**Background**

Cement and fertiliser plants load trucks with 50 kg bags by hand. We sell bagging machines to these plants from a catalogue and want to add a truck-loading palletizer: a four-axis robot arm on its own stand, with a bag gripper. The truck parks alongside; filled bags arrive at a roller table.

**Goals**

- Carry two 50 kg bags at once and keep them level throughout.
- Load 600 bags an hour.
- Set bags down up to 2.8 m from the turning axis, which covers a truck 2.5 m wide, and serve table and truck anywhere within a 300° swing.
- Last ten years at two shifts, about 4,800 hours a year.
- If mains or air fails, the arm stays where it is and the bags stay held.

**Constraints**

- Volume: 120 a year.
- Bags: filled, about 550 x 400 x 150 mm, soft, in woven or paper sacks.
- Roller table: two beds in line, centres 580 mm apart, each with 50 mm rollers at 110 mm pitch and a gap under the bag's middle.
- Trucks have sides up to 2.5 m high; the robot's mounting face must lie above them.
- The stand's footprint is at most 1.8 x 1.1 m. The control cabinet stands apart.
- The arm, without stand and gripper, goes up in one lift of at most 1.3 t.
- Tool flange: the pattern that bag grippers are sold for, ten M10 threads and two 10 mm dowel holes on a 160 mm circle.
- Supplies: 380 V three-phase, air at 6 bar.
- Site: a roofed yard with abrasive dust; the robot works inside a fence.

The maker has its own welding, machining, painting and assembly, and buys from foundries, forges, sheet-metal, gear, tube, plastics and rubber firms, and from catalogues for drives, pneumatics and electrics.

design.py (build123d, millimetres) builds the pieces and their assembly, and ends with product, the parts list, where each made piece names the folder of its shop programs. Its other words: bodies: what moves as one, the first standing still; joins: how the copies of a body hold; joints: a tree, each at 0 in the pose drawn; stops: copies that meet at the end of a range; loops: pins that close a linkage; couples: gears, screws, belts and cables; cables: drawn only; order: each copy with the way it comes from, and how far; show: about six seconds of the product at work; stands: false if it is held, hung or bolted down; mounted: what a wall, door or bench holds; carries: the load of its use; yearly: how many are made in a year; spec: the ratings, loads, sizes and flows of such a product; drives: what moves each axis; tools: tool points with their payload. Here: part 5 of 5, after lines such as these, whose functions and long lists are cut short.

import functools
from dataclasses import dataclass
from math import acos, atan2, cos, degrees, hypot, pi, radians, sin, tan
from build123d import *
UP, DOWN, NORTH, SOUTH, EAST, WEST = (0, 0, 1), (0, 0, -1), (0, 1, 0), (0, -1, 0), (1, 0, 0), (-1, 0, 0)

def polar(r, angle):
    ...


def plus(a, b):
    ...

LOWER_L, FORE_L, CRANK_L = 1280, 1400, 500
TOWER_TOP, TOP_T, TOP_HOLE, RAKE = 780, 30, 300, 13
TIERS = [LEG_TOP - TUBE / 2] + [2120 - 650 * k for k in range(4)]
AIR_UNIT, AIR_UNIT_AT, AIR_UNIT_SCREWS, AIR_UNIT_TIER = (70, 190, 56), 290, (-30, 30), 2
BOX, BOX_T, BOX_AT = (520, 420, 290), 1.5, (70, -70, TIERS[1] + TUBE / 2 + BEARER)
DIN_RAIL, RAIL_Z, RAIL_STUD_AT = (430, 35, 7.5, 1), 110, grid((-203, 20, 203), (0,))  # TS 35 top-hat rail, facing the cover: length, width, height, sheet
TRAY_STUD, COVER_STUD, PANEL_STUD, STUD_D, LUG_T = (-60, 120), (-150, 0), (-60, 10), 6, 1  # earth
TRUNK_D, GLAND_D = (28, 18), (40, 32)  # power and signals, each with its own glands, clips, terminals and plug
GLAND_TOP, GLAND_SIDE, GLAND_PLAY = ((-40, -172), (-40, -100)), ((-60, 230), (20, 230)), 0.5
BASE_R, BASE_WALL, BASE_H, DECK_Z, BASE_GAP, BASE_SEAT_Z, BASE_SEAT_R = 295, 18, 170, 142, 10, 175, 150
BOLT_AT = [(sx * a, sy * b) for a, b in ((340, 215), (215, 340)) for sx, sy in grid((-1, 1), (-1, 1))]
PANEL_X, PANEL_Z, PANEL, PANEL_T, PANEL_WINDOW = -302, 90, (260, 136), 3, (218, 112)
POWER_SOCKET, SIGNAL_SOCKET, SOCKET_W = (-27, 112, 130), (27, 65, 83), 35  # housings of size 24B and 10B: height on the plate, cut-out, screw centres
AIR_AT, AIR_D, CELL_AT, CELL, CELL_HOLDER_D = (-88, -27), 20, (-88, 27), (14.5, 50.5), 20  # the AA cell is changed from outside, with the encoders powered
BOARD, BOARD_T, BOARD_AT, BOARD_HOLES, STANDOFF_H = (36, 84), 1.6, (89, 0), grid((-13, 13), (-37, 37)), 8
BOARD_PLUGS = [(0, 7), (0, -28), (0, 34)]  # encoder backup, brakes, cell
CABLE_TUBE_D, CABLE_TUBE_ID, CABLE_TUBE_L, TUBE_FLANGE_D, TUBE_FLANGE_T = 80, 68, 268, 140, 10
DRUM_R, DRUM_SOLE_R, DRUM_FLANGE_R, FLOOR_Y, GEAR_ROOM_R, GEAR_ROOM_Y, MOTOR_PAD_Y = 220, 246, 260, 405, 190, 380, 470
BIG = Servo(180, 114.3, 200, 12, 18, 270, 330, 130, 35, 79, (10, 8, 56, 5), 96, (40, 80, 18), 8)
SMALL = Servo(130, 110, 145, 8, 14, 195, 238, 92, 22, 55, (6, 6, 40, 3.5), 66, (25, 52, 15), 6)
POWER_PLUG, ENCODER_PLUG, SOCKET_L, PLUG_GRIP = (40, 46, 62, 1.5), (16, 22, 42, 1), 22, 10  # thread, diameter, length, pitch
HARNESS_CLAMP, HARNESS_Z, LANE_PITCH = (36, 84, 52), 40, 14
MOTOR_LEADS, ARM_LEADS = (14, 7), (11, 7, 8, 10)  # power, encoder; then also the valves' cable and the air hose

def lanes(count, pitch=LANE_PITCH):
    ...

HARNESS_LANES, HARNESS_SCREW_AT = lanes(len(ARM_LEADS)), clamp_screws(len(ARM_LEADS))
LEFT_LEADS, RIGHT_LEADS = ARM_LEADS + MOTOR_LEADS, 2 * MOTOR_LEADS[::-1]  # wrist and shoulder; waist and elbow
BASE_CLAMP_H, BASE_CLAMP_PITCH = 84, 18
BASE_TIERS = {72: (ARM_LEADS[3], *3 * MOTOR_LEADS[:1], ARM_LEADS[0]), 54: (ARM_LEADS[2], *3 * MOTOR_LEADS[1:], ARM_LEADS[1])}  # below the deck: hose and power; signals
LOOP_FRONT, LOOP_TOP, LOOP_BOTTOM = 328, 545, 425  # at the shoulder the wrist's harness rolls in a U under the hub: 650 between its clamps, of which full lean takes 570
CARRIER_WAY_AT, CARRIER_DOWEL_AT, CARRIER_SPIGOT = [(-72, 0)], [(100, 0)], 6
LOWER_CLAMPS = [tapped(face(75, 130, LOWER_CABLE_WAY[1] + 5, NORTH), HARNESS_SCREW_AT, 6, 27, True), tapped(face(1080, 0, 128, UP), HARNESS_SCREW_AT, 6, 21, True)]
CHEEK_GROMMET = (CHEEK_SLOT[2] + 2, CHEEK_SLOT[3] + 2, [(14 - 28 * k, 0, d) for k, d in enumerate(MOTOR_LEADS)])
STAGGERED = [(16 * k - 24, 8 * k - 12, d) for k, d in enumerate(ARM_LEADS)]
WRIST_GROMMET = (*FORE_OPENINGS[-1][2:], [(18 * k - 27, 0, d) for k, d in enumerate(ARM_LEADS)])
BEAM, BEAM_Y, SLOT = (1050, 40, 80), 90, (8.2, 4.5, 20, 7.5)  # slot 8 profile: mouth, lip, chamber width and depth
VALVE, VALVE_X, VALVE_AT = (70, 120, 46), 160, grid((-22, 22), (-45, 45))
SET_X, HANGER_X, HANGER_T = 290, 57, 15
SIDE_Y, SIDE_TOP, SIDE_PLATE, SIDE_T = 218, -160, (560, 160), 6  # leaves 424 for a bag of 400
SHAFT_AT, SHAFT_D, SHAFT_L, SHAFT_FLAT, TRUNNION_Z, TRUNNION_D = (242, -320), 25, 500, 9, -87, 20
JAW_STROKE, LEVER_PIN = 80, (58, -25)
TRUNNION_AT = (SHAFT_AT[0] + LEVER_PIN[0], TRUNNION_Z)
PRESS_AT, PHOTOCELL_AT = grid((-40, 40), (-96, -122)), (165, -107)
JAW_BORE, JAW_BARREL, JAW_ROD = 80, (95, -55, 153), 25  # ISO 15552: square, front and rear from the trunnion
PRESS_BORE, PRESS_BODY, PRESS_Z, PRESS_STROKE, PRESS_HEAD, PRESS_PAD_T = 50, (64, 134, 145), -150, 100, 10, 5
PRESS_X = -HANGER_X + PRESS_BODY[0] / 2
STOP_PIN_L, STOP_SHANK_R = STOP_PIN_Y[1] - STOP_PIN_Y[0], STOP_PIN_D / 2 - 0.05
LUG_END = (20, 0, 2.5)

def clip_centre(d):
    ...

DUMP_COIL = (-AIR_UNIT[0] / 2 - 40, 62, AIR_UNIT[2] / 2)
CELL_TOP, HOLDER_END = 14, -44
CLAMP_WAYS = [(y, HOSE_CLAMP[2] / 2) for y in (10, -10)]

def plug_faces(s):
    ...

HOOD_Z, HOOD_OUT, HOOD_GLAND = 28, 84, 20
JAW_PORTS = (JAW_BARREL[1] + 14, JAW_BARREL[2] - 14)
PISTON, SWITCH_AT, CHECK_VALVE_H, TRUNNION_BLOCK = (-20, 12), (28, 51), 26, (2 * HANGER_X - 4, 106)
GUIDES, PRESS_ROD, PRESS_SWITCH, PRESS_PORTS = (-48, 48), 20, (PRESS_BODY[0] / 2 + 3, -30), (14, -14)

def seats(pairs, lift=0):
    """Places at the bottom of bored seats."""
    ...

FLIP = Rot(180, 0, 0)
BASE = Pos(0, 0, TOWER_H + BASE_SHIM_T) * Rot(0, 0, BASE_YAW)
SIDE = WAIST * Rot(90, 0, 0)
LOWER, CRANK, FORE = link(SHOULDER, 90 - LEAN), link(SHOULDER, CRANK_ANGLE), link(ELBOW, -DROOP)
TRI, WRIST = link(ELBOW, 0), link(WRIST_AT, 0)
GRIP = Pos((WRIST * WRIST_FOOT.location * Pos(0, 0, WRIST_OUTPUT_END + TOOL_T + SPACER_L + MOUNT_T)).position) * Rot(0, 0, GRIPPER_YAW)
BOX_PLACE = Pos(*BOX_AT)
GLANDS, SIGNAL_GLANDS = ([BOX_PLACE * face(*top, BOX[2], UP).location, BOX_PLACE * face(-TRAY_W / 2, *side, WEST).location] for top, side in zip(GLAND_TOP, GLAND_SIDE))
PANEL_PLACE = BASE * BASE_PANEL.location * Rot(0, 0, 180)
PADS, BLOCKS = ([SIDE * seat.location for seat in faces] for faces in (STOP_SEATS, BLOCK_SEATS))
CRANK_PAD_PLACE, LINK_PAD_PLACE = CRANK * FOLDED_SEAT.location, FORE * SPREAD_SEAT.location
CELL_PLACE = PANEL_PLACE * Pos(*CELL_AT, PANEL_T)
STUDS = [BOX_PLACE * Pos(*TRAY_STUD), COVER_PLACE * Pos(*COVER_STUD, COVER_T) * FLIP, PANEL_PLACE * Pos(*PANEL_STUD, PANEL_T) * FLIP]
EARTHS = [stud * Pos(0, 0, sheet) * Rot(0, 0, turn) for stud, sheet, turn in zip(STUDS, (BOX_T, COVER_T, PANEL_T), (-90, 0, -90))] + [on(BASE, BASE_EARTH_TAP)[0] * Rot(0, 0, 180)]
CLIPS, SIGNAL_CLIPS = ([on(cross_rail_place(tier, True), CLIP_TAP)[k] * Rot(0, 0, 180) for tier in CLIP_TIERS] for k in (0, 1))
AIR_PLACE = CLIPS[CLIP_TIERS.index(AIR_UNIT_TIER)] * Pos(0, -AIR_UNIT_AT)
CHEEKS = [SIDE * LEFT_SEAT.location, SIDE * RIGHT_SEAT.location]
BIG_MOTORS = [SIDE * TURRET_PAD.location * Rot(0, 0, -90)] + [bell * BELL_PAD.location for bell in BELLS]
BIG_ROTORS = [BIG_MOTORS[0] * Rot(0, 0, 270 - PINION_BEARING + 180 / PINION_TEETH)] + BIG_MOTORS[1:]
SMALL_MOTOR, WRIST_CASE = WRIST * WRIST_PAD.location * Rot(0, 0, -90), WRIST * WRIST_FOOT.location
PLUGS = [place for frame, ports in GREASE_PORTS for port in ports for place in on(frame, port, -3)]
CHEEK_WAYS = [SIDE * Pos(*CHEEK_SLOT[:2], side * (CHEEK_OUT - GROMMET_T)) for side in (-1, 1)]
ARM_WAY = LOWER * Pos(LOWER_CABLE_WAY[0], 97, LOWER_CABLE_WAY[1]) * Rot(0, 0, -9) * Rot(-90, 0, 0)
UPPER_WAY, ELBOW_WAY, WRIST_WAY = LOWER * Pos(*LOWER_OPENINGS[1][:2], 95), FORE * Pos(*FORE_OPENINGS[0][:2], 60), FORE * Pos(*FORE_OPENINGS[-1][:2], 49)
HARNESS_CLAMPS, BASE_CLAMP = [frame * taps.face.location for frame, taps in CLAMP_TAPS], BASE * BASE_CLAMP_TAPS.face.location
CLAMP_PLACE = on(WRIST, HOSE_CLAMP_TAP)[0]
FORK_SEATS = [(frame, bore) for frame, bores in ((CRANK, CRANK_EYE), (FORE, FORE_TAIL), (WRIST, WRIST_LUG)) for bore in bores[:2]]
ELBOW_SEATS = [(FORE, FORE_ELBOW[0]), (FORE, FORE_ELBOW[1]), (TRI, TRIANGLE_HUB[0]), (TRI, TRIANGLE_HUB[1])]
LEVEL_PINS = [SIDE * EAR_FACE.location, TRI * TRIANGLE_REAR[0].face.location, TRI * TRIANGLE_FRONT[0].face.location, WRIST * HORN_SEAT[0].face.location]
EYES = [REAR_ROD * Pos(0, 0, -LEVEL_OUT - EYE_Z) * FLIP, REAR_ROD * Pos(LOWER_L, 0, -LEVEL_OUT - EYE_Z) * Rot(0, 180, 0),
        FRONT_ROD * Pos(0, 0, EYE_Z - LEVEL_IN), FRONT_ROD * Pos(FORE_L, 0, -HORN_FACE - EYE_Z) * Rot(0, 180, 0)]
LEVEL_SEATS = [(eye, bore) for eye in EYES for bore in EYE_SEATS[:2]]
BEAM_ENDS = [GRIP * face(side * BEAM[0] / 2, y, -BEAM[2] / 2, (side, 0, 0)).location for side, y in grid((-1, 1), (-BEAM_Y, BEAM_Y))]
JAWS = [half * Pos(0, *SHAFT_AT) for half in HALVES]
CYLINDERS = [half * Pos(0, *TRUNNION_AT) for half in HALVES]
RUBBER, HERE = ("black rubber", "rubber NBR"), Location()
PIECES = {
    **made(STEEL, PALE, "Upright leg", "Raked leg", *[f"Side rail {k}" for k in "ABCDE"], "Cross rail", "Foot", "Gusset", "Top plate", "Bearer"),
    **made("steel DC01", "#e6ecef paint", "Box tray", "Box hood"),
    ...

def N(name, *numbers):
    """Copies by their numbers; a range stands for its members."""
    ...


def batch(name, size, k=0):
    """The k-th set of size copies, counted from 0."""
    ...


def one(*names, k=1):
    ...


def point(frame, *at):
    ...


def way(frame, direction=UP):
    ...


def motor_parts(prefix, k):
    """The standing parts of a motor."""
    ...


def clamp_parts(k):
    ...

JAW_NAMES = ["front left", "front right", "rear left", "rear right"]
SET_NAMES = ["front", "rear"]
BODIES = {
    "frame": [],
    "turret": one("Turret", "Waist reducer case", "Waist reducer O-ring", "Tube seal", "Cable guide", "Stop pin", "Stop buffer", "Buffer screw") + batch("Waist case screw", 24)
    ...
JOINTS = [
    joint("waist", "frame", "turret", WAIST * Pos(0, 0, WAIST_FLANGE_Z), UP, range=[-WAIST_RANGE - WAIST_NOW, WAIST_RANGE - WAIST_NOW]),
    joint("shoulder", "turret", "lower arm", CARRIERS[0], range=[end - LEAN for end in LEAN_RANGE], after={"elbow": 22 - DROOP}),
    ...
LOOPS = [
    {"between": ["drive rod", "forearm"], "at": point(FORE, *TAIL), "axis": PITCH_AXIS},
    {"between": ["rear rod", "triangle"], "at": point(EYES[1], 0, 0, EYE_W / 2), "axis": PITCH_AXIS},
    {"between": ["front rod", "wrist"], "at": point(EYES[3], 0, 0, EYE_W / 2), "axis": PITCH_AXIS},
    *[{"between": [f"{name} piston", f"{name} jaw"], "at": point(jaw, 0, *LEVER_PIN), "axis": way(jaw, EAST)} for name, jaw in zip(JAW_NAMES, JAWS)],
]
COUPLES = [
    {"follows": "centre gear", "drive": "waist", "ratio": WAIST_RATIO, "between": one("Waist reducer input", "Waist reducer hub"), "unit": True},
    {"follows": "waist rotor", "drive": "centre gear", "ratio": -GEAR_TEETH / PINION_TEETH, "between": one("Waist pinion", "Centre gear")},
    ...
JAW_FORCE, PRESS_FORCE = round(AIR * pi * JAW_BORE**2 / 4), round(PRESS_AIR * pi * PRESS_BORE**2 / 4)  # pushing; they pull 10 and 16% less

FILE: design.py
# Two bags ask at most 3,230 N m of the elbow, with the forearm level, and 4,895 of the shoulder, at 85 degrees of lean
DRIVES = [  # the reducers' ratings; at 80 to 85% efficiency the motors give a little more
    {"joint": "waist", "by": one("Main motor stator", "Main motor rotor"), "rated": 3920, "peak": 9800, "speed": 120, "brake": True},
    {"joint": "shoulder", "by": one("Main motor stator", "Main motor rotor", k=2), "rated": 4900, "peak": 12250, "speed": 100, "brake": True},
    {"joint": "elbow", "by": one("Main motor stator", "Main motor rotor", k=3), "rated": 4900, "peak": 12250, "speed": 100, "brake": True},
    {"joint": "flange", "by": one("Wrist motor stator", "Wrist motor rotor"), "rated": 784, "peak": 1200, "speed": 250, "brake": True},  # peak: the controller's limit, as the mount screws grip 1,550
    *[{"joint": f"{name} stroke", "by": one("Jaw cylinder", "Jaw piston", k=k + 1), "rated": JAW_FORCE, "peak": JAW_FORCE, "speed": 160} for k, name in enumerate(JAW_NAMES)],
    *[{"joint": f"{name} press", "by": one("Press cylinder", "Press piston", k=k + 1), "rated": PRESS_FORCE, "peak": PRESS_FORCE, "speed": 300} for k, name in enumerate(SET_NAMES)],
]
STOPS = [{"joint": f"{name} {kind}", "at": at, "between": one(f"{unit_name} piston", f"{unit_name} cylinder", k=k + 1)}
         for names, kind, unit_name, stroke in ((JAW_NAMES, "stroke", "Jaw", JAW_STROKE), (SET_NAMES, "press", "Press", PRESS_STROKE)) for k, name in enumerate(names) for at in (0, stroke)]


# ---- Joins. The pressed grommets are also glued, and the reducers' hubs and flanges are bolted on liquid gasket
def joins(kind, *pairs):
    """Each copy of a pair's first list to the copy, or to its own one of the copies, that follows."""
    return [[a, b, kind] for firsts, seconds in pairs for a, b in zip(firsts, seconds * len(firsts) if len(seconds) == 1 else seconds)]


def twice(copies):
    return [c for c in copies for _ in range(2)]


UPRIGHTS, RAKED, SIDE_RAILS = batch("Upright leg", 2), batch("Raked leg", 2), [batch(f"Side rail {k}", 2) for k in "ABCDE"]
CROSS_RAILS = [batch("Cross rail", 2, tier) for tier in range(len(TIERS))]
JOINS = joins(
    "weld", (UPRIGHTS + RAKED, batch("Foot", 4)), (batch("Gusset", 8), twice(batch("Foot", 4))), (batch("Gusset", 8), twice(UPRIGHTS + RAKED)),
    *[(rails, legs) for rails in SIDE_RAILS for legs in (UPRIGHTS, RAKED)], *[(rails, list(legs)) for rails in CROSS_RAILS for legs in zip(UPRIGHTS, RAKED)],
    (UPRIGHTS + RAKED + SIDE_RAILS[0] + CROSS_RAILS[0], N("Top plate")), *[(batch("Bearer", 2), [rail]) for rail in SIDE_RAILS[1]],
    (batch("Rod eye", 4), twice(one("Rear rod tube", "Front rod tube"))), (N("Box hood"), N("Box tray")),
) + joins(
    "press", (batch("Clinch nut", 10) + batch("Rail stud", 3), N("Box hood")), (batch("Standoff", 4), N("Connector plate")), (N("Base pin"), N("Top plate")), (N("Tube seal"), N("Turret")),
    (N("Stub bearing inner"), N("Crank stub")), (N("Stub bearing outer"), N("Crank")), (N("Tool dowel"), N("Tool flange")),
    *[(batch(name, 6), twice(one("Crank", "Forearm", "Wrist"))) for name in ("Fork cup", "Fork seal")],
    *[(batch(name, count), twice(one("Forearm", "Triangle"))) for name, count in (("Elbow cup", 4), ("Elbow seal", 3))],
    (batch("Level cup", 8), twice(batch("Rod eye", 4))), (batch("Level seal", 4), batch("Rod eye", 4)),
    *[(batch(name, 8), N("Hanger", 1, 2, 2, 1, 3, 4, 4, 3)) for name in ("Shaft bush", "Trunnion bush")], (N("Mount dowel"), N("Mount plate")),
    (batch("Tube plug", 4), twice(batch("Bearer", 2))), (batch("Beam cap", 4), 2 * batch("Beam", 2)), (batch("Earth stud", 3), one("Box tray", "Box cover", "Connector plate")),
    (batch("Hub dowel", 4), one("Base", "Lower arm", "Crank", "Tool flange")), (batch("Hanger dowel", 8), twice(batch("Hanger", 4))),
    (batch("Cheek grommet", 2) + one("Arm grommet", "Upper grommet", "Elbow grommet", "Wrist grommet"), twice(one("Turret", "Lower arm", "Forearm"))),
) + joins(
    "glue", (one("Diamond pin", "Box gasket", "Stop buffer"), one("Top plate", "Box cover", "Stop pin")), (batch("Base gasket", 4), N("Base")), (batch("Press pad", 2), batch("Press plate", 2)),
) + joins("clamp", (one("Terminal blocks", "Signal terminals"), N("Terminal rail")))


def put(copies, source=None, travel=None):
    """source: a direction."""
    copies = [copies] if isinstance(copies, str) else copies
    return {"put": copies, **({"from": way(source) if isinstance(source, Location) else source, "travel": travel} if travel else {})}


def put_each(name, places, travel, first=1):
    return [put(N(name, k), place, travel) for k, place in enumerate(places, first)]


def group(name, *steps):
    return {"group": name, "steps": list(steps)}


def bearing_steps(prefix, seat_places, numbers, sealed):
    """Tapered bearings into their seats, and a seal over those that have one."""
    steps = [put(one(f"{prefix} cup", f"{prefix} cone", k=k), seat_places[k - 1], 50) for k in numbers]
    return steps + [put(N(f"{prefix} seal", seal_number), seat_places[k - 1], 30) for k, seal_number in zip(numbers, sealed)]


def lug_steps(k):
    return bearing_steps("Fork", seats(FORK_SEATS), (2 * k + 1, 2 * k + 2), (2 * k + 1, 2 * k + 2))


def sleeve_steps(prefix, k, travel):
    name = f"{prefix.lower()} sleeve {k}"
    return [group(name, put(N(f"{prefix} sleeve", k)), put(N(f"{prefix} shim", k), LEFT, 50)), put(f"@{name}", RIGHT, travel)]


def fork_steps(k):
    return [put(N("Fork pin", k + 1), LEFT, 130), put(batch("Fork pin screw", 4, k), LEFT, 30), *sleeve_steps("Fork", k + 1, 50), put(N("Sleeve screw", k + 1), RIGHT, 60)]


def clamp_steps(k):
    return [put(clamp_parts(k)[:1], HARNESS_CLAMPS[k], 20), put(clamp_parts(k)[1:], HARNESS_CLAMPS[k], 70)]


def level_pin_steps(k):
    return [put(N("Level pin", k + 1), LEVEL_PINS[k], 40), put(batch("Level pin screw", 4, k), LEVEL_PINS[k], 35)]


def level_cap_steps(*eyes):
    return [put(copies, EYES[k], 40) for k in eyes for copies in (N("Level shim", k + 1), N("Level washer", k + 1), N("Washer screw", k + 1), N("Level cap", k + 1), batch("Level cap screw", 4, k))]


def rod_group(name, tube_name, eyes):
    return group(name, put(N(tube_name)), *[put(N("Rod eye", k + 1), way(EYES[k], WEST), 40) for k in eyes],
                 *[step for k in eyes for step in bearing_steps("Level", seats(LEVEL_SEATS), (2 * k + 1, 2 * k + 2), (k + 1,))])


def motor_group(name, prefix, k, rotor, gear_name, screw_name):
    return group(name, put(motor_parts(prefix, k) + one(f"{prefix} rotor", f"{prefix} key", k=k)), put(gear_name, way(rotor, DOWN), 90), put(N(screw_name, k), way(rotor, WEST), 20))


def motor_steps(name, prefix, k, motor, s, plug_number):
    return [put(N(f"{prefix} O-ring", k), motor, 20), put(f"@{name}", motor, 220), put(batch(f"{prefix} screw", 4, k - 1), motor, s.length),
            put(one("Power plug", "Encoder plug", k=plug_number), way(motor, EAST), 30)]


def reducer_steps(k):
    """The elbow's keeper screws are run in finger-tight, and are tightened once the carrier screws have centred its reducer."""
    return [put(one("Shoulder reducer case", "Shoulder reducer output", "Shoulder reducer O-ring", k=k + 1), CHEEKS[k], 80), put(batch("Keeper screw", 4, k), CHEEKS[k], 70)]


def shoulder_steps(k):
    out = CHEEKS[k]
    return [put(batch("Carrier screw", 12, k), out, 140), put(N("Motor bell", k + 1), out, 30), put(batch("Bell screw", 16, k), out, 110), put(batch("Grease plug", 2, k + 1), out, 20),
            motor_group(f"motor {k + 2}", "Main motor", k + 2, BIG_ROTORS[k + 1], N("Shoulder input gear", k + 1), "Main set screw"),
            *motor_steps(f"motor {k + 2}", "Main motor", k + 2, BIG_MOTORS[k + 1], BIG, k + 2)]


def earth_steps(k):
    return [put(N("Earth stud", k + 1), STUDS[k] * FLIP, 20), put(N("Earth lug", k + 1), STUDS[k], 20), put(N("Earth nut", k + 1), STUDS[k], 20)]


def hanger_group(k):
    bushes = [4 * (k // 2) + n for n in ((1, 4), (2, 3))[k % 2]]
    photocell_steps = [put(N("Photocell", k // 2 + 1), way(GRIP, EAST), 30), put(N("Photocell screw", k // 2 + 1), way(GRIP, WEST), 35)] * (k % 2)
    return group(f"hanger {k + 1}", put(N("Hanger", k + 1)), put(batch("Hanger dowel", 2, k), UP, 20),
                 put(N("Shaft bush", *bushes) + N("Trunnion bush", *bushes), way(GRIP, (EAST, WEST)[k % 2]), 30), *photocell_steps)


def jaw_group(k):
    out, along, back = (way(JAWS[k], direction) for direction in (NORTH, EAST, WEST))
    return group(f"jaw {k + 1}", put(N("Jaw shaft", k + 1)), put(batch("Lever key", 2, k), out, 20), put(N("Tine", 5 * k + 3), out, 200), put(N("Tine screw", 5 * k + 3), out, 35),
                 put(N("Jaw lever", 2 * k + 1), back, SHAFT_L / 2), put(N("Jaw lever", 2 * k + 2), along, SHAFT_L / 2), put(one("Jaw cylinder", "Jaw piston", k=k + 1), out, 80),
                 put(N("Lever pin", k + 1), along, 120), put(batch("Lever set screw", 2, k), out, 20))


def jaw_set_steps(k):
    along, back, jaws = way(GRIP, EAST), way(GRIP, WEST), (2 * k, 2 * k + 1)
    sides = [step for j in jaws for out in [way(JAWS[j], NORTH)] for step in (
        put(N("Side plate", j + 1), along, SIDE_PLATE[0]), put(batch("Side plate screw", 4, j), way(JAWS[j], SOUTH), 75), put(batch("Side plate nut", 4, j), out, 25),
        put(N("Tine", *[5 * j + n for n in (1, 2, 4, 5)]), out, 200), put(N("Tine screw", *[5 * j + n for n in (1, 2, 4, 5)]), out, 35))]
    return [*[hanger_group(j) for j in jaws], *[jaw_group(j) for j in jaws],
            group(f"jaw set {k + 1}", put(f"@hanger {2 * k + 1}"), put(one("Press cylinder", "Press piston", k=k + 1), along, 30), put(batch("Press screw", 4, k), back, 40),
                  *[put(f"@jaw {j + 1}", along, 320) for j in jaws], put(f"@hanger {2 * k + 2}", along, 240), *sides)]


LEFT, RIGHT = way(SIDE, DOWN), way(SIDE, UP)
ORDER = [
    put(batch("Foot", 4)), put(UPRIGHTS + RAKED, UP, 100),
    *[put([rails[k] for rails in SIDE_RAILS], side, 150) for k, side in enumerate((SOUTH, NORTH))],
    *[put([rails[k] for rails in CROSS_RAILS], side, 200) for k, side in enumerate((EAST, WEST))],
    put(N("Gusset", 1, 3, 5, 7), NORTH, 120), put(N("Gusset", 2, 4, 6, 8), SOUTH, 120),
    put(batch("Bearer", 2), SOUTH, TOWER_TOP + 50), put("Top plate-1", UP, 50), put(one("Base pin", "Diamond pin"), UP, 40),
    put(batch("Base shim", 4), UP, 40), put("Floor cover-1", DOWN, 120), put(batch("Floor cover screw", 6), DOWN, 120), put(N("Tube plug", 1, 3), SOUTH, 25), put(N("Tube plug", 2, 4), NORTH, 25),
    put(batch("Cable clip", 3) + batch("Signal clip", 3) + N("Air unit"), CLIPS[0], 20), put(batch("Clip screw", 6) + batch("Air unit screw", 2), CLIPS[0], 70),
    group("hood", put("Box hood-1"), put(batch("Clinch nut", 10) + batch("Rail stud", 3), SOUTH, 15)),
    group("terminals", put("Terminal rail-1"), put("Terminal blocks-1", WEST, DIN_RAIL[0]), put("Signal terminals-1", EAST, DIN_RAIL[0])),
    group("box", put("Box tray-1"), *earth_steps(0), put("@hood", UP, BOX[2]), put("@terminals", NORTH, BOX[1]), put(batch("Rail nut", 3), NORTH, BOX[1]),
          *[step for k, place in enumerate(GLANDS, 1) for step in (
              put(one("Gland", "Signal gland", k=k), place, 20), {"put": one("Gland nut", "Signal gland nut", k=k), "path": [way(place, (0, 0, -80)), (0, 0, -20), (0, BOX[1], 0)]})]),
    {"put": ["@box"], "path": [(0, 30, 0), (700, 0, 0)]}, *[{"put": N("Box screw", k, k + 2), "path": [(0, 0, 30), (0, side * 300, 0)]} for k, side in ((1, -1), (2, 1))],
    group("box cover", put("Box cover-1"), *earth_steps(1), put("Box gasket-1", SOUTH, 20)), put("@box cover", NORTH, 60), put(batch("Hood screw", 10), NORTH, 20),

    group("connector plate", put("Connector plate-1"), *earth_steps(2),
          put(batch("Standoff", 4) + one("Air inlet", "Cell holder", "Harness socket", "Harness plug", "Signal socket", "Signal plug"), PANEL_PLACE, 50),
          *[put(copies, PANEL_PLACE * FLIP, 50) for copies in (batch("Socket screw", 8), one("Air inlet nut", "Cell holder nut"), "Battery board-1", batch("Board screw", 4))]),
    group("base", put("Base-1"), put("Hub dowel-1", UP, 20), put("@connector plate", PANEL_PLACE, 60), put(batch("Plate screw", 6), PANEL_PLACE, 20),
          put(batch("Base gasket", 4) + ["Earth lug-4", "Grease plug-9"], DOWN, 20), put("Earth screw-1", DOWN, 20), put("Base clamp-1", DOWN, 150), put(batch("Base clamp screw", 2), DOWN, 150)),
    group("cable tube", put("Cable tube-1"), put("Tube O-ring-1", UP, CABLE_TUBE_L)),
    group("waist reducer", put(one("Waist reducer hub", "Waist reducer case", "Waist reducer input", "Waist reducer O-ring")), put("Centre gear-1", UP, 30), put(batch("Gear screw", 6), UP, 45)),
    group("waist", put("Turret-1"), put("Cable guide-1", UP, 40), put(batch("Guide screw", 4), UP, 30), put("Tube seal-1", DOWN, 130),
          put("@waist reducer", DOWN, 200), put(batch("Waist case screw", 24), DOWN, 70), put("@base", DOWN, 80),
          put(batch("Waist hub screw", 12), DOWN, 160), put("@cable tube", DOWN, 420), put(batch("Tube screw", 4), DOWN, 150)),
    put("@waist", UP, 60),
    *[{"put": N(name, k), "path": [(0, 0, 75), way(BASE, (x, y, 0))]} for k, (x, y) in enumerate(BOLT_AT, 1) for name in ("Base washer", "Base bolt")],
    motor_group("motor 1", "Main motor", 1, BIG_ROTORS[0], "Waist pinion-1", "Main set screw"), *motor_steps("motor 1", "Main motor", 1, BIG_MOTORS[0], BIG, 1),
    put("Stop buffer-1", way(SIDE, EAST), 80), put("Stop pin-1", UP, STOP_PIN_L + 10), put("Buffer screw-1", way(SIDE, EAST), 25),
    put(batch("Stop block", 2), BLOCKS[0], 30), put(batch("Stop block screw", 4), BLOCKS[0], 70), *clamp_steps(0), *clamp_steps(1),
    put("Arm pad-1", PADS[0], 25), put("Stop pad-1", PADS[1], 25), *put_each("Grease plug", PLUGS[:2], 20), put("Cheek grommet-1", LEFT, 25), put("Cheek grommet-2", RIGHT, 25), *level_pin_steps(0),

    group("crank", put("Crank-1"), put("Stub bearing outer-1", LEFT, 50), *lug_steps(0), put("Crank pad-1", CRANK_PAD_PLACE, 25), put("Grease plug-11", PLUGS[10], 20)),
    group("lower arm", put("Lower arm-1"), put("Arm grommet-1", way(LOWER, NORTH), 40), put("Upper grommet-1", RIGHT, 20), *clamp_steps(2), *clamp_steps(3), put("Hub dowel-2", LEFT, 20),
          put("Grease plug-10", PLUGS[9], 20), put("Crank stub-1", RIGHT, 30), put(batch("Stub screw", 6), RIGHT, 60), put("Stub bearing inner-1", RIGHT, 40), put("@crank", RIGHT, 60)),
    *reducer_steps(0), {"put": ["@lower arm"], "path": [way(SIDE, (0, 0, CARRIER_SPIGOT + 2)), (0, 0, 450)]}, *shoulder_steps(0),
    put("Hub dowel-3", RIGHT, 80), *reducer_steps(1), *shoulder_steps(1),
    group("forearm", put("Forearm-1"), put(one("Elbow grommet", "Wrist grommet"), RIGHT, 20), put("Link pad-1", LINK_PAD_PLACE, 25),
          *bearing_steps("Elbow", seats(ELBOW_SEATS), (1, 2), (1, 2)), *lug_steps(1)),
    put("@forearm", way(LOWER, EAST), 260), put("Elbow shaft-1", LEFT, 250), put(batch("Elbow shaft screw", 6), LEFT, 100), *sleeve_steps("Elbow", 1, 90), put("Sleeve screw-4", RIGHT, 65),
    *clamp_steps(4),
    put("Drive rod-1", way(CRANK, EAST), 260), *fork_steps(0), *fork_steps(1),

    motor_group("motor 4", "Wrist motor", 1, SMALL_MOTOR, "Wrist input gear-1", "Wrist set screw"),
    group("tool flange", put("Tool flange-1"), put("Hub dowel-4", UP, 20), put("Grease plug-12", PLUGS[11], 20)),
    group("wrist", put("Wrist-1"), *lug_steps(2), *level_pin_steps(3), put(one("Wrist reducer case", "Wrist reducer output", "Wrist reducer O-ring"), DOWN, 50),
          put(batch("Wrist case screw", 12), DOWN, 50), *motor_steps("motor 4", "Wrist motor", 1, SMALL_MOTOR, SMALL, 4),
          *[put(copies, DOWN, 45) for copies in ("@tool flange", batch("Flange screw", 6), "Tool dowel-1")],
          put(N("Grease plug", 7, 8), RIGHT, 20), put("Hose clamp-1", CLAMP_PLACE, 20), put("Hose clamp screw-1", CLAMP_PLACE, 45)),
    put("@wrist", way(FORE, EAST), 160), *fork_steps(2),
    rod_group("front rod", "Front rod tube", (2, 3)), put("@front rod", LEFT, 90),
    group("triangle", put("Triangle-1"), *bearing_steps("Elbow", seats(ELBOW_SEATS), (3, 4), (3,)), *level_pin_steps(1), *level_pin_steps(2)),
    put("@triangle", LEFT, 110), *[put(copies, LEFT, 45) for copies in ("Elbow shim-2", "Elbow washer-1", "Washer screw-5", "Elbow cap-1", batch("Elbow cap screw", 4))],
    rod_group("rear rod", "Rear rod tube", (0, 1)), put("@rear rod", LEFT, 90), *level_cap_steps(0, 1, 2, 3),

    *[group(f"beam {k + 1}", put(N("Beam", k + 1)), put(N("Slot nut", range(k + 1, 17, 2)), EAST, BEAM[0])) for k in (0, 1)], *jaw_set_steps(0), *jaw_set_steps(1),
    *[group(f"press plate {k}", put(N("Press plate", k)), put(N("Press pad", k), DOWN, 20)) for k in (1, 2)],
    group("gripper", put("Mount plate-1"), put("Mount dowel-1", UP, 20), put("@beam 1", DOWN, 20), put("@beam 2", DOWN, 20), put(batch("Beam screw", 8), UP, 35), put("Valve island-1", UP, 20), put(batch("Valve screw", 4), UP, 70),
          put("@jaw set 1", DOWN, 120), put("@jaw set 2", DOWN, 120), put(batch("Hanger screw", 8), DOWN, 80), *put_each("Beam cap", BEAM_ENDS, 20),
          *[{"put": [f"@press plate {k + 1}"], "path": [(0, 0, -20), tuple(Vector(way(GRIP, end)) * 520)]} for k, end in enumerate((EAST, WEST))], put(batch("Press plate screw", 8), DOWN, 20)),
    put("Tool spacer-1", DOWN, 30), put(batch("Spacer screw", 10), DOWN, 90), put("@gripper", DOWN, 100), *[put(batch(name, 6), DOWN, 120) for name in ("Mount washer", "Mount screw")],
    put("Backup cell-1", CELL_PLACE, 60), put("Cell holder cap-1", CELL_PLACE, 20),
]


# ---- Cables and hoses. They are tied into bundles every 150 mm, and those of the gripper to its beams
def cable(d, finish, *runs):
    """Runs of (body, frame, corner, corner, ...). The cable lies straight between the corners, (x, y, z) or (x, y, z, radius), and bends round each."""
    corners = [(body, Vector(point(frame, *at[:3])), (*at, 12 * d)[3]) for body, frame, *points in runs for at in points]
    legs = [b[1] - a[1] for a, b in zip(corners, corners[1:])]
    turns = [0, *[tan(radians(a.get_angle(b)) / 2) + 0.001 for a, b in zip(legs, legs[1:])], 0]
    through = [(*corners[0][:2], legs[0])]
    for k, (body, at, radius) in enumerate(corners[1:-1], 1):
        cut = turns[k] * min(radius, *[0.96 * legs[n].length / (turns[n] + turns[n + 1]) for n in (k - 1, k)])
        through += [(body, at - legs[k - 1].normalized() * cut, legs[k - 1]), (body, at + legs[k].normalized() * cut, legs[k])] * (cut > 1)
    return {"d": d, "finish": finish, "through": [[body, tuple(at), tuple(leg.normalized())] for body, at, leg in through + [(*corners[-1][:2], legs[-1])]]}


def from_base(start, tier, slot, bearing):
    """From the back of the connector plate through its slot of the base's clamp, and up the cable tube at that bearing."""
    (x, y, z), (u, v) = start, polar(21, bearing)
    across, down = lanes(5, BASE_CLAMP_PITCH)[slot], list(BASE_TIERS)[tier]
    return [("frame", PANEL_PLACE, (x, y, z), (x, y, z - 20)), ("frame", BASE_CLAMP, (-40, across, down), (45, across, down)), ("frame", SIDE, (u, DECK_Z - down - 10, v, 60)),
            ("turret", SIDE, (u, FLOOR_Y + HARNESS_Z + 5, v, 44))]


def over_floor(side, k):
    """From the cable guide into a floor clamp's k-th lane."""
    y = lanes(len((LEFT_LEADS, RIGHT_LEADS)[side]))[k]
    return "turret", HARNESS_CLAMPS[side], (-62 if side else -58 - 17 * k, y, HARNESS_Z, 44)


def to_plug(body, motor, s, k, lead=75):
    tip = (POWER_PLUG, ENCODER_PLUG)[k][2] - PLUG_GRIP
    return body, motor * plug_faces(s)[k].location, (0, 0, tip + lead), (0, 0, tip)


def along_arms(k):
    """From the left floor clamp in a U under the hub and round its back to the lower arm's clamp, up its hollow, in a loop beside the elbow's axis, down the forearm and out of its last opening."""
    y, (u, v, _), x = HARNESS_LANES[k], STAGGERED[k], WRIST_GROMMET[2][k][0]
    z, lane, (at_root, below_elbow, past_elbow) = -y, LOWER_CLAMPS[0].face.origin.Z - y, HARNESS_CLAMPS[2:]
    return [over_floor(0, k), ("turret", SIDE, (170, FLOOR_Y + HARNESS_Z, lane), (LOOP_FRONT, LOOP_BOTTOM, lane, 60), (LOOP_FRONT, LOOP_TOP, lane, 60), (195, LOOP_TOP, lane, 70)),
            ("lower arm", at_root, (-165, y, HARNESS_Z, 70), (45, y, HARNESS_Z)), ("lower arm", ARM_WAY, (0, y, 74, 55), (0, y, -100, 60)),
            ("lower arm", LOWER, (300, -35, z - 92), (410, 45, z - 35), (560, 55, z - 20)), ("lower arm", UPPER_WAY, (u, v, -115, 60), (u, v, 73, 60)),
            ("lower arm", below_elbow, (-120, y, HARNESS_Z), (70, y, HARNESS_Z)), ("lower arm", LOWER, (LOWER_L + 90 + y, y, 220)),
            ("forearm", past_elbow, (-200, y + 40, HARNESS_Z + 80), (-75, y, HARNESS_Z, 60), (40, y, HARNESS_Z, 40)), ("forearm", ELBOW_WAY, (u, v, 50, 40), (u, v, -60 + z / 2, 40)),
            ("forearm", FORE, (540, 28, z), (850, 20, z)), ("forearm", WRIST_WAY, (-130, 0, 0.8 * z - 64), (x, 0, 0.8 * z - 64, 40), (x, 0, 62 + 0.8 * z, 38))]


def through_cheek(m, k):
    """Through a floor clamp, forward along the cheek, and out through a grommet."""
    side, x, lane = (-1, 1)[m - 1], CHEEK_GROMMET[2][k][0], (len(ARM_LEADS) + k, len(RIGHT_LEADS) - 1 - k)[m - 1]
    y, inside = lanes(len((LEFT_LEADS, RIGHT_LEADS)[m - 1]))[lane], (70, 100)[m - 1] - 17 * k
    return [over_floor(m - 1, lane), ("turret", HARNESS_CLAMPS[m - 1], (40 + 8 * k, y, HARNESS_Z, 50)),
            ("turret", CHEEK_WAYS[m - 1], (x, 0, -side * inside, 60 - 15 * k), (x, 0, side * 110, 90))]


def behind_cheek(k):
    """Through the right floor clamp, up the cheek, and out over its rear edge to the waist's motor."""
    lane = 1 - k
    return [over_floor(1, lane), ("turret", HARNESS_CLAMPS[1], (66 - 22 * k, lanes(len(RIGHT_LEADS))[lane], HARNESS_Z, 44 - 20 * k)),
            ("turret", SIDE, (88 - 20 * k, 590, 172, 60), (82 - 16 * k, 610, 400 - 30 * k))]


def round_the_wrist(k):
    """Through the clamp on the wrist, and in a loop long enough for half a turn each way to the valve island."""
    (y, z), side = CLAMP_WAYS[k], (1, -1)[k]
    return [("wrist", WRIST, (-20, -20 * k - 40, 125), (250, -15 * k, 140)), ("wrist", CLAMP_PLACE, (100 - 15 * k, y, z, 60), (-110, y, z, 70)),
            ("gripper", GRIP, (280, 32 * side, 200), (420, 32 * side, 205), (420, 32 * side, 28), (VALVE_X + VALVE[0] / 2, 32 * side, 28))]


def from_island(side, k, x):
    """Out of the valve island's k-th port on that side, and along the beam as far as x."""
    port, lane, z = VALVE_X - 28 + 14 * (k % 5), side * (100 + 9 * (k % 5)), (27, 45, 54)[k // 5]
    return "gripper", GRIP, (port, side * VALVE[1] / 2, z), (port, lane, z), (x, lane, z)


def jaw_lines(k):
    """Two hoses to a jaw cylinder, and the leads of its two switches."""
    side, x, first, body = (1, -1)[k % 2], (SET_X, -SET_X)[k // 2], (3, 0)[k // 2], f"{JAW_NAMES[k]} cylinder"
    near, out = x * 0.8, JAW_BARREL[0] / 2 + CHECK_VALVE_H
    hoses = [cable(6, HOSE, from_island(side, first + n, near), ("gripper", GRIP, (near, side * 205, (27, 52)[n]), (near, side * (TRUNNION_AT[0] + out + 30), (27, 52)[n])), (body, CYLINDERS[k], (0, out + 30, z), (0, out, z)))
             for n, z in enumerate(JAW_PORTS)]
    (u, v), shut = SWITCH_AT, PISTON[0] + 5
    return hoses + [cable(4, SHEATH, from_island(side, first + 5, x), (body, CYLINDERS[k], (u, -70, JAW_BARREL[2] + 14), (u, v, JAW_BARREL[2] + 14, 14), (u, v, PISTON[1] + JAW_STROKE))),
                    cable(4, SHEATH, from_island(side, first + 10, x), (body, CYLINDERS[k], (u, -70, JAW_BARREL[2] + 22), (u, v + 22, JAW_BARREL[2] + 22, 14), (u, v + 22, shut, 14), (u, v + 4, shut)))]


def set_lines(k):
    x, top, (y, z) = (SET_X, -SET_X)[k], PRESS_Z + PRESS_BODY[2], PHOTOCELL_AT
    hoses = [cable(6, HOSE, from_island(side, (7, 2)[k], x + PRESS_X), ("gripper", GRIP, (x + PRESS_X, port, 75), (x + PRESS_X, port, top + CHECK_VALVE_H)))
             for side, port in zip((1, -1), PRESS_PORTS)]
    u, v = plus((x + PRESS_X, 0), PRESS_SWITCH)
    switch = cable(4, SHEATH, from_island(-1, (9, 6)[k], u), ("gripper", GRIP, (u, v, 45), (u, v, top)))
    x += HANGER_X + HANGER_T + 15
    return hoses + [switch, cable(4, SHEATH, from_island(1, (9, 6)[k], x), ("gripper", GRIP, (x, y, 0), (x, y, z + 12)))]


def to_floor(top, bottom, d):
    """Down the raked side from top to bottom, and along the floor to where the cabinet stands."""
    return "frame", HERE, top, bottom, (-560, top[1], d / 2), (-200, top[1], d / 2)


def beside_clips(x, y, z, d):
    """The same, from that place by the air unit."""
    return to_floor(point(AIR_PLACE, x, y, z), point(CLIPS[-1], -400, y - AIR_UNIT_AT, z), d)


def trunks(k):
    """The power or the signal cable: from the cabinet to its terminals, and from there to its plug on the base."""
    d, clips, top, side, y = TRUNK_D[k], (CLIPS, SIGNAL_CLIPS)[k], GLAND_TOP[k], GLAND_SIDE[k], (POWER_SOCKET, SIGNAL_SOCKET)[k][0]
    down = [point(clips[n], x, *clip_centre(d)) for n, x in ((0, 170), (-1, -400))]
    inside = [(top[0], *TERMINAL)] if k == 0 else [(100, *TERMINAL), (100, TERMINAL[0], 205), (*top, 215, 56)]
    return [cable(d, SHEATH, ("frame", BOX_PLACE, ((-110, 160)[k], *TERMINAL), ((-140, 90)[k], *side, 90), (-380, *side, 86)), to_floor(*down, d)),
            cable(d, SHEATH, ("frame", BOX_PLACE, *inside, (*top, BOX[2] + 115 + 30 * k, 86)),
                  ("frame", PANEL_PLACE, (40 * k - 12, -272 + 30 * k, 205 + 30 * k), (0, y, 205 + 30 * k), (0, y, PANEL_T + HOOD_OUT + HOOD_GLAND)))]


SHEATH, HOSE, EARTH = "black rubber", "#d8302a plastic", "#8fb82e plastic"
# Behind the sockets: each motor's power and encoder lead in turn, then the valves' cable and the earth
PIN_Z, TERMINAL = PANEL_T - 14, (GLAND_TOP[0][1], RAIL_Z + 26)
PINS = [at for x in (-36, -12, 12, 36) for at in ((x, POWER_SOCKET[0], PIN_Z), (x / 2, SIGNAL_SOCKET[0] - 8, PIN_Z))] + [(-12, SIGNAL_SOCKET[0] + 8, PIN_Z), (50, POWER_SOCKET[0], PIN_Z)]
BOARD_LEADS = [(12, SIGNAL_SOCKET[0] + 8, PIN_Z), (24, SIGNAL_SOCKET[0] + 8, PIN_Z), (*CELL_AT, PANEL_T + HOLDER_END)]
ARM_BEARINGS = (350, 321, 296, 268)
AIR_END, AIR_Z = AIR_UNIT[1] / 2, AIR_UNIT[2] / 2

# Supply rails, all from the control cabinet, which is left out; it holds the isolator, a 40 A breaker and a fuse for each rail.
# Two screened trunks come up the tower, by the junction box to the base: one with the twelve phases and earth, one with 18 pairs for encoders, brakes and valves
#   4 x 380 V three-phase from the servo drives: J1, J2 and J3 21 A, 50 A for 3 s, on 4 mm2, 57 A terminals and 70 A contacts; J4 8.4 A, 20 A for 3 s, on 1.5 mm2
#   24 V, 5 A from the brake relays: 1.1 A for each main brake and 0.7 A for the wrist's, from the base on as a pair in each motor's power cable;
#     a 36 V suppressor on the battery board lets each coil's current die against 40 V or more, so that the brake closes in about 0.05 s
#   5 V, 1 A from the drives' encoder ports: one screened cable to each encoder, with the winding's thermistor; 3.6 V backup from the cell, by the battery board
#   24 V, 2 A from the I/O supply, with its fieldbus, to the valve island: three valves, the pressure switch, eight jaw switches
#   24 V, 0.3 A on two channels from the safety relay to the air unit's dump valve
#   Earth, 6 mm2, from the terminals to the box and its cover and from the socket to its plate and to the base; each motor has its own core in its power cable
#   Air at 6 bar through the air unit to the inlet on the connector plate, the valve island and both ends of the six cylinders; it runs only in hoses and bought units
# The arm lifts only when all four jaws report shut. The stop buttons on cabinet and pendant have the drives brake the axes; the safety relay then drops the brake rail
# and, 0.2 s later, both drive contactors and the dump valve, which vents the gripper's hoses. End locks and the checks on the ports keep the jaws shut
# and the presses down on the bags, also if a hose bursts or the mains fails.
# The links pinch and strike, so the robot works inside a fence whose gate is in that stop circuit
CABLES = [
    *trunks(0), *trunks(1),
    cable(10, SHEATH, ("frame", AIR_PLACE, (0, -AIR_END, AIR_Z)), beside_clips(0, -AIR_END - 60, AIR_Z, 10)), cable(6, SHEATH, beside_clips(*DUMP_COIL, 6)),
    cable(10, SHEATH, ("frame", AIR_PLACE, (0, AIR_END, AIR_Z), (0, AIR_END + 50, AIR_Z), (1130, AIR_END + 50, 5)),
          ("frame", PANEL_PLACE, (-70, -272, -20), (-36, -272, 205), (-24, AIR_AT[1] - 60, 205), (*AIR_AT, 110), (*AIR_AT, PANEL_T + 26))),
    *[cable(4, SHEATH, ("frame", PANEL_PLACE, (BOARD_AT[0] + x, -y, PANEL_T - STANDOFF_H - BOARD_T), (BOARD_AT[0] + x, -y, end[2] - 40),
                         *[(BOARD_AT[0] + x, end[1], end[2] - 40)] * over_harness, (*end[:2], end[2] - 40), end))
      for (x, y), end, over_harness in zip(BOARD_PLUGS, BOARD_LEADS, (False, False, True))],
    *[cable(d, SHEATH, *from_base(PINS[2 + k], k, 2, 105 + 42 * k), *behind_cheek(k), to_plug("turret", BIG_MOTORS[0], BIG, k)) for k, d in enumerate(MOTOR_LEADS)],
    *[cable(d, SHEATH, *from_base(PINS[2 * slot - 2 + k], k, slot, pair[k]), *through_cheek(m, k), to_plug("turret", BIG_MOTORS[m], BIG, k, 100 + 75 * k))
      for m, slot, pair in ((1, 3, (232, 198)), (2, 1, (32, 68))) for k, d in enumerate(MOTOR_LEADS)],
    *[cable(d, SHEATH, *from_base(PINS[6 + k], k, 4, ARM_BEARINGS[k]), *along_arms(k), ("wrist", WRIST, (-20, -10 + 16 * k, 170)), to_plug("wrist", SMALL_MOTOR, SMALL, k))
      for k, d in enumerate(ARM_LEADS[:2])],
    *[cable(ARM_LEADS[k], HOSE, *from_base(start, 3 - k, 0, ARM_BEARINGS[k]), *along_arms(k), *round_the_wrist(k - 2)) for k, start in ((2, PINS[8]), (3, (*AIR_AT, PANEL_T - 12)))],
    cable(5, EARTH, ("frame", EARTHS[0], LUG_END, (40, 0, LUG_END[2])), ("frame", BOX_PLACE, (TRAY_STUD[0], TERMINAL[0], 25), (TRAY_STUD[0], TERMINAL[0], RAIL_Z - 26))),
    cable(5, EARTH, ("frame", EARTHS[1], LUG_END, (42, 0, LUG_END[2]), (42, 0, 250)), ("frame", BOX_PLACE, (20, 150, 50), (-20, TERMINAL[0], 30), (-20, TERMINAL[0], RAIL_Z - 26))),
    cable(5, EARTH, ("frame", EARTHS[2], LUG_END, (38, 0, LUG_END[2]), (38, 0, 60)), ("frame", PANEL_PLACE, (-50, POWER_SOCKET[0], -60), (-50, POWER_SOCKET[0], PIN_Z))),
    cable(5, EARTH, ("frame", EARTHS[3], LUG_END, (42, 0, LUG_END[2])), ("frame", BASE, (-215, -84, 100)), ("frame", PANEL_PLACE, (*PINS[9][:2], -55), PINS[9])),
    *[line for k in range(4) for line in jaw_lines(k)], *set_lines(0), *set_lines(1),
]

SHOW = [
    {"move": {"shoulder": 14, "elbow": 14, **{f"{name} stroke": JAW_STROKE for name in JAW_NAMES}}, "seconds": 1},
    {"move": {**{f"{name} stroke": 0 for name in JAW_NAMES}, **{f"{name} press": 80 for name in SET_NAMES}}, "seconds": 0.6},
    {"move": {"shoulder": 0, "elbow": -12}, "seconds": 0.6},
    {"move": {"waist": -170, "flange": 80, "shoulder": 25}, "seconds": 1.7},
    {"move": {"shoulder": 52, "elbow": 18}, "seconds": 0.8},
    {"move": {**{f"{name} stroke": JAW_STROKE for name in JAW_NAMES}, **{f"{name} press": 0 for name in SET_NAMES}}, "seconds": 0.5},
    {"move": {"waist": 0, "flange": 0, "shoulder": 0, "elbow": 0, **{f"{name} stroke": 0 for name in JAW_NAMES}}, "seconds": 1.8},
]

product = {
    "name": "Four-axis bag palletizer on a tower", "yearly": 120, "pieces": PIECES, "bodies": BODIES, "joins": JOINS, "joints": JOINTS, "stops": STOPS, "loops": LOOPS,
    "couples": COUPLES, "drives": DRIVES, "cables": CABLES, "order": ORDER, "show": SHOW,
    "stands": False, "mounted": batch("Foot", 4),  # by sixteen M20 bonded anchors
    "tools": [{"on": "Mount plate-1", "at": point(GRIP, 0, 0, SHAFT_AT[1]), "payload_kg": 100}],  # two bags; with the gripper, 195 kg at the flange
    "carries": [{"on": batch("Tine", 20), "newtons": 981}],
    "spec": {"grams": 2_015_000,
             "volts": 380, "mates": [["Tool flange-1", "PCD 160"]]},
}
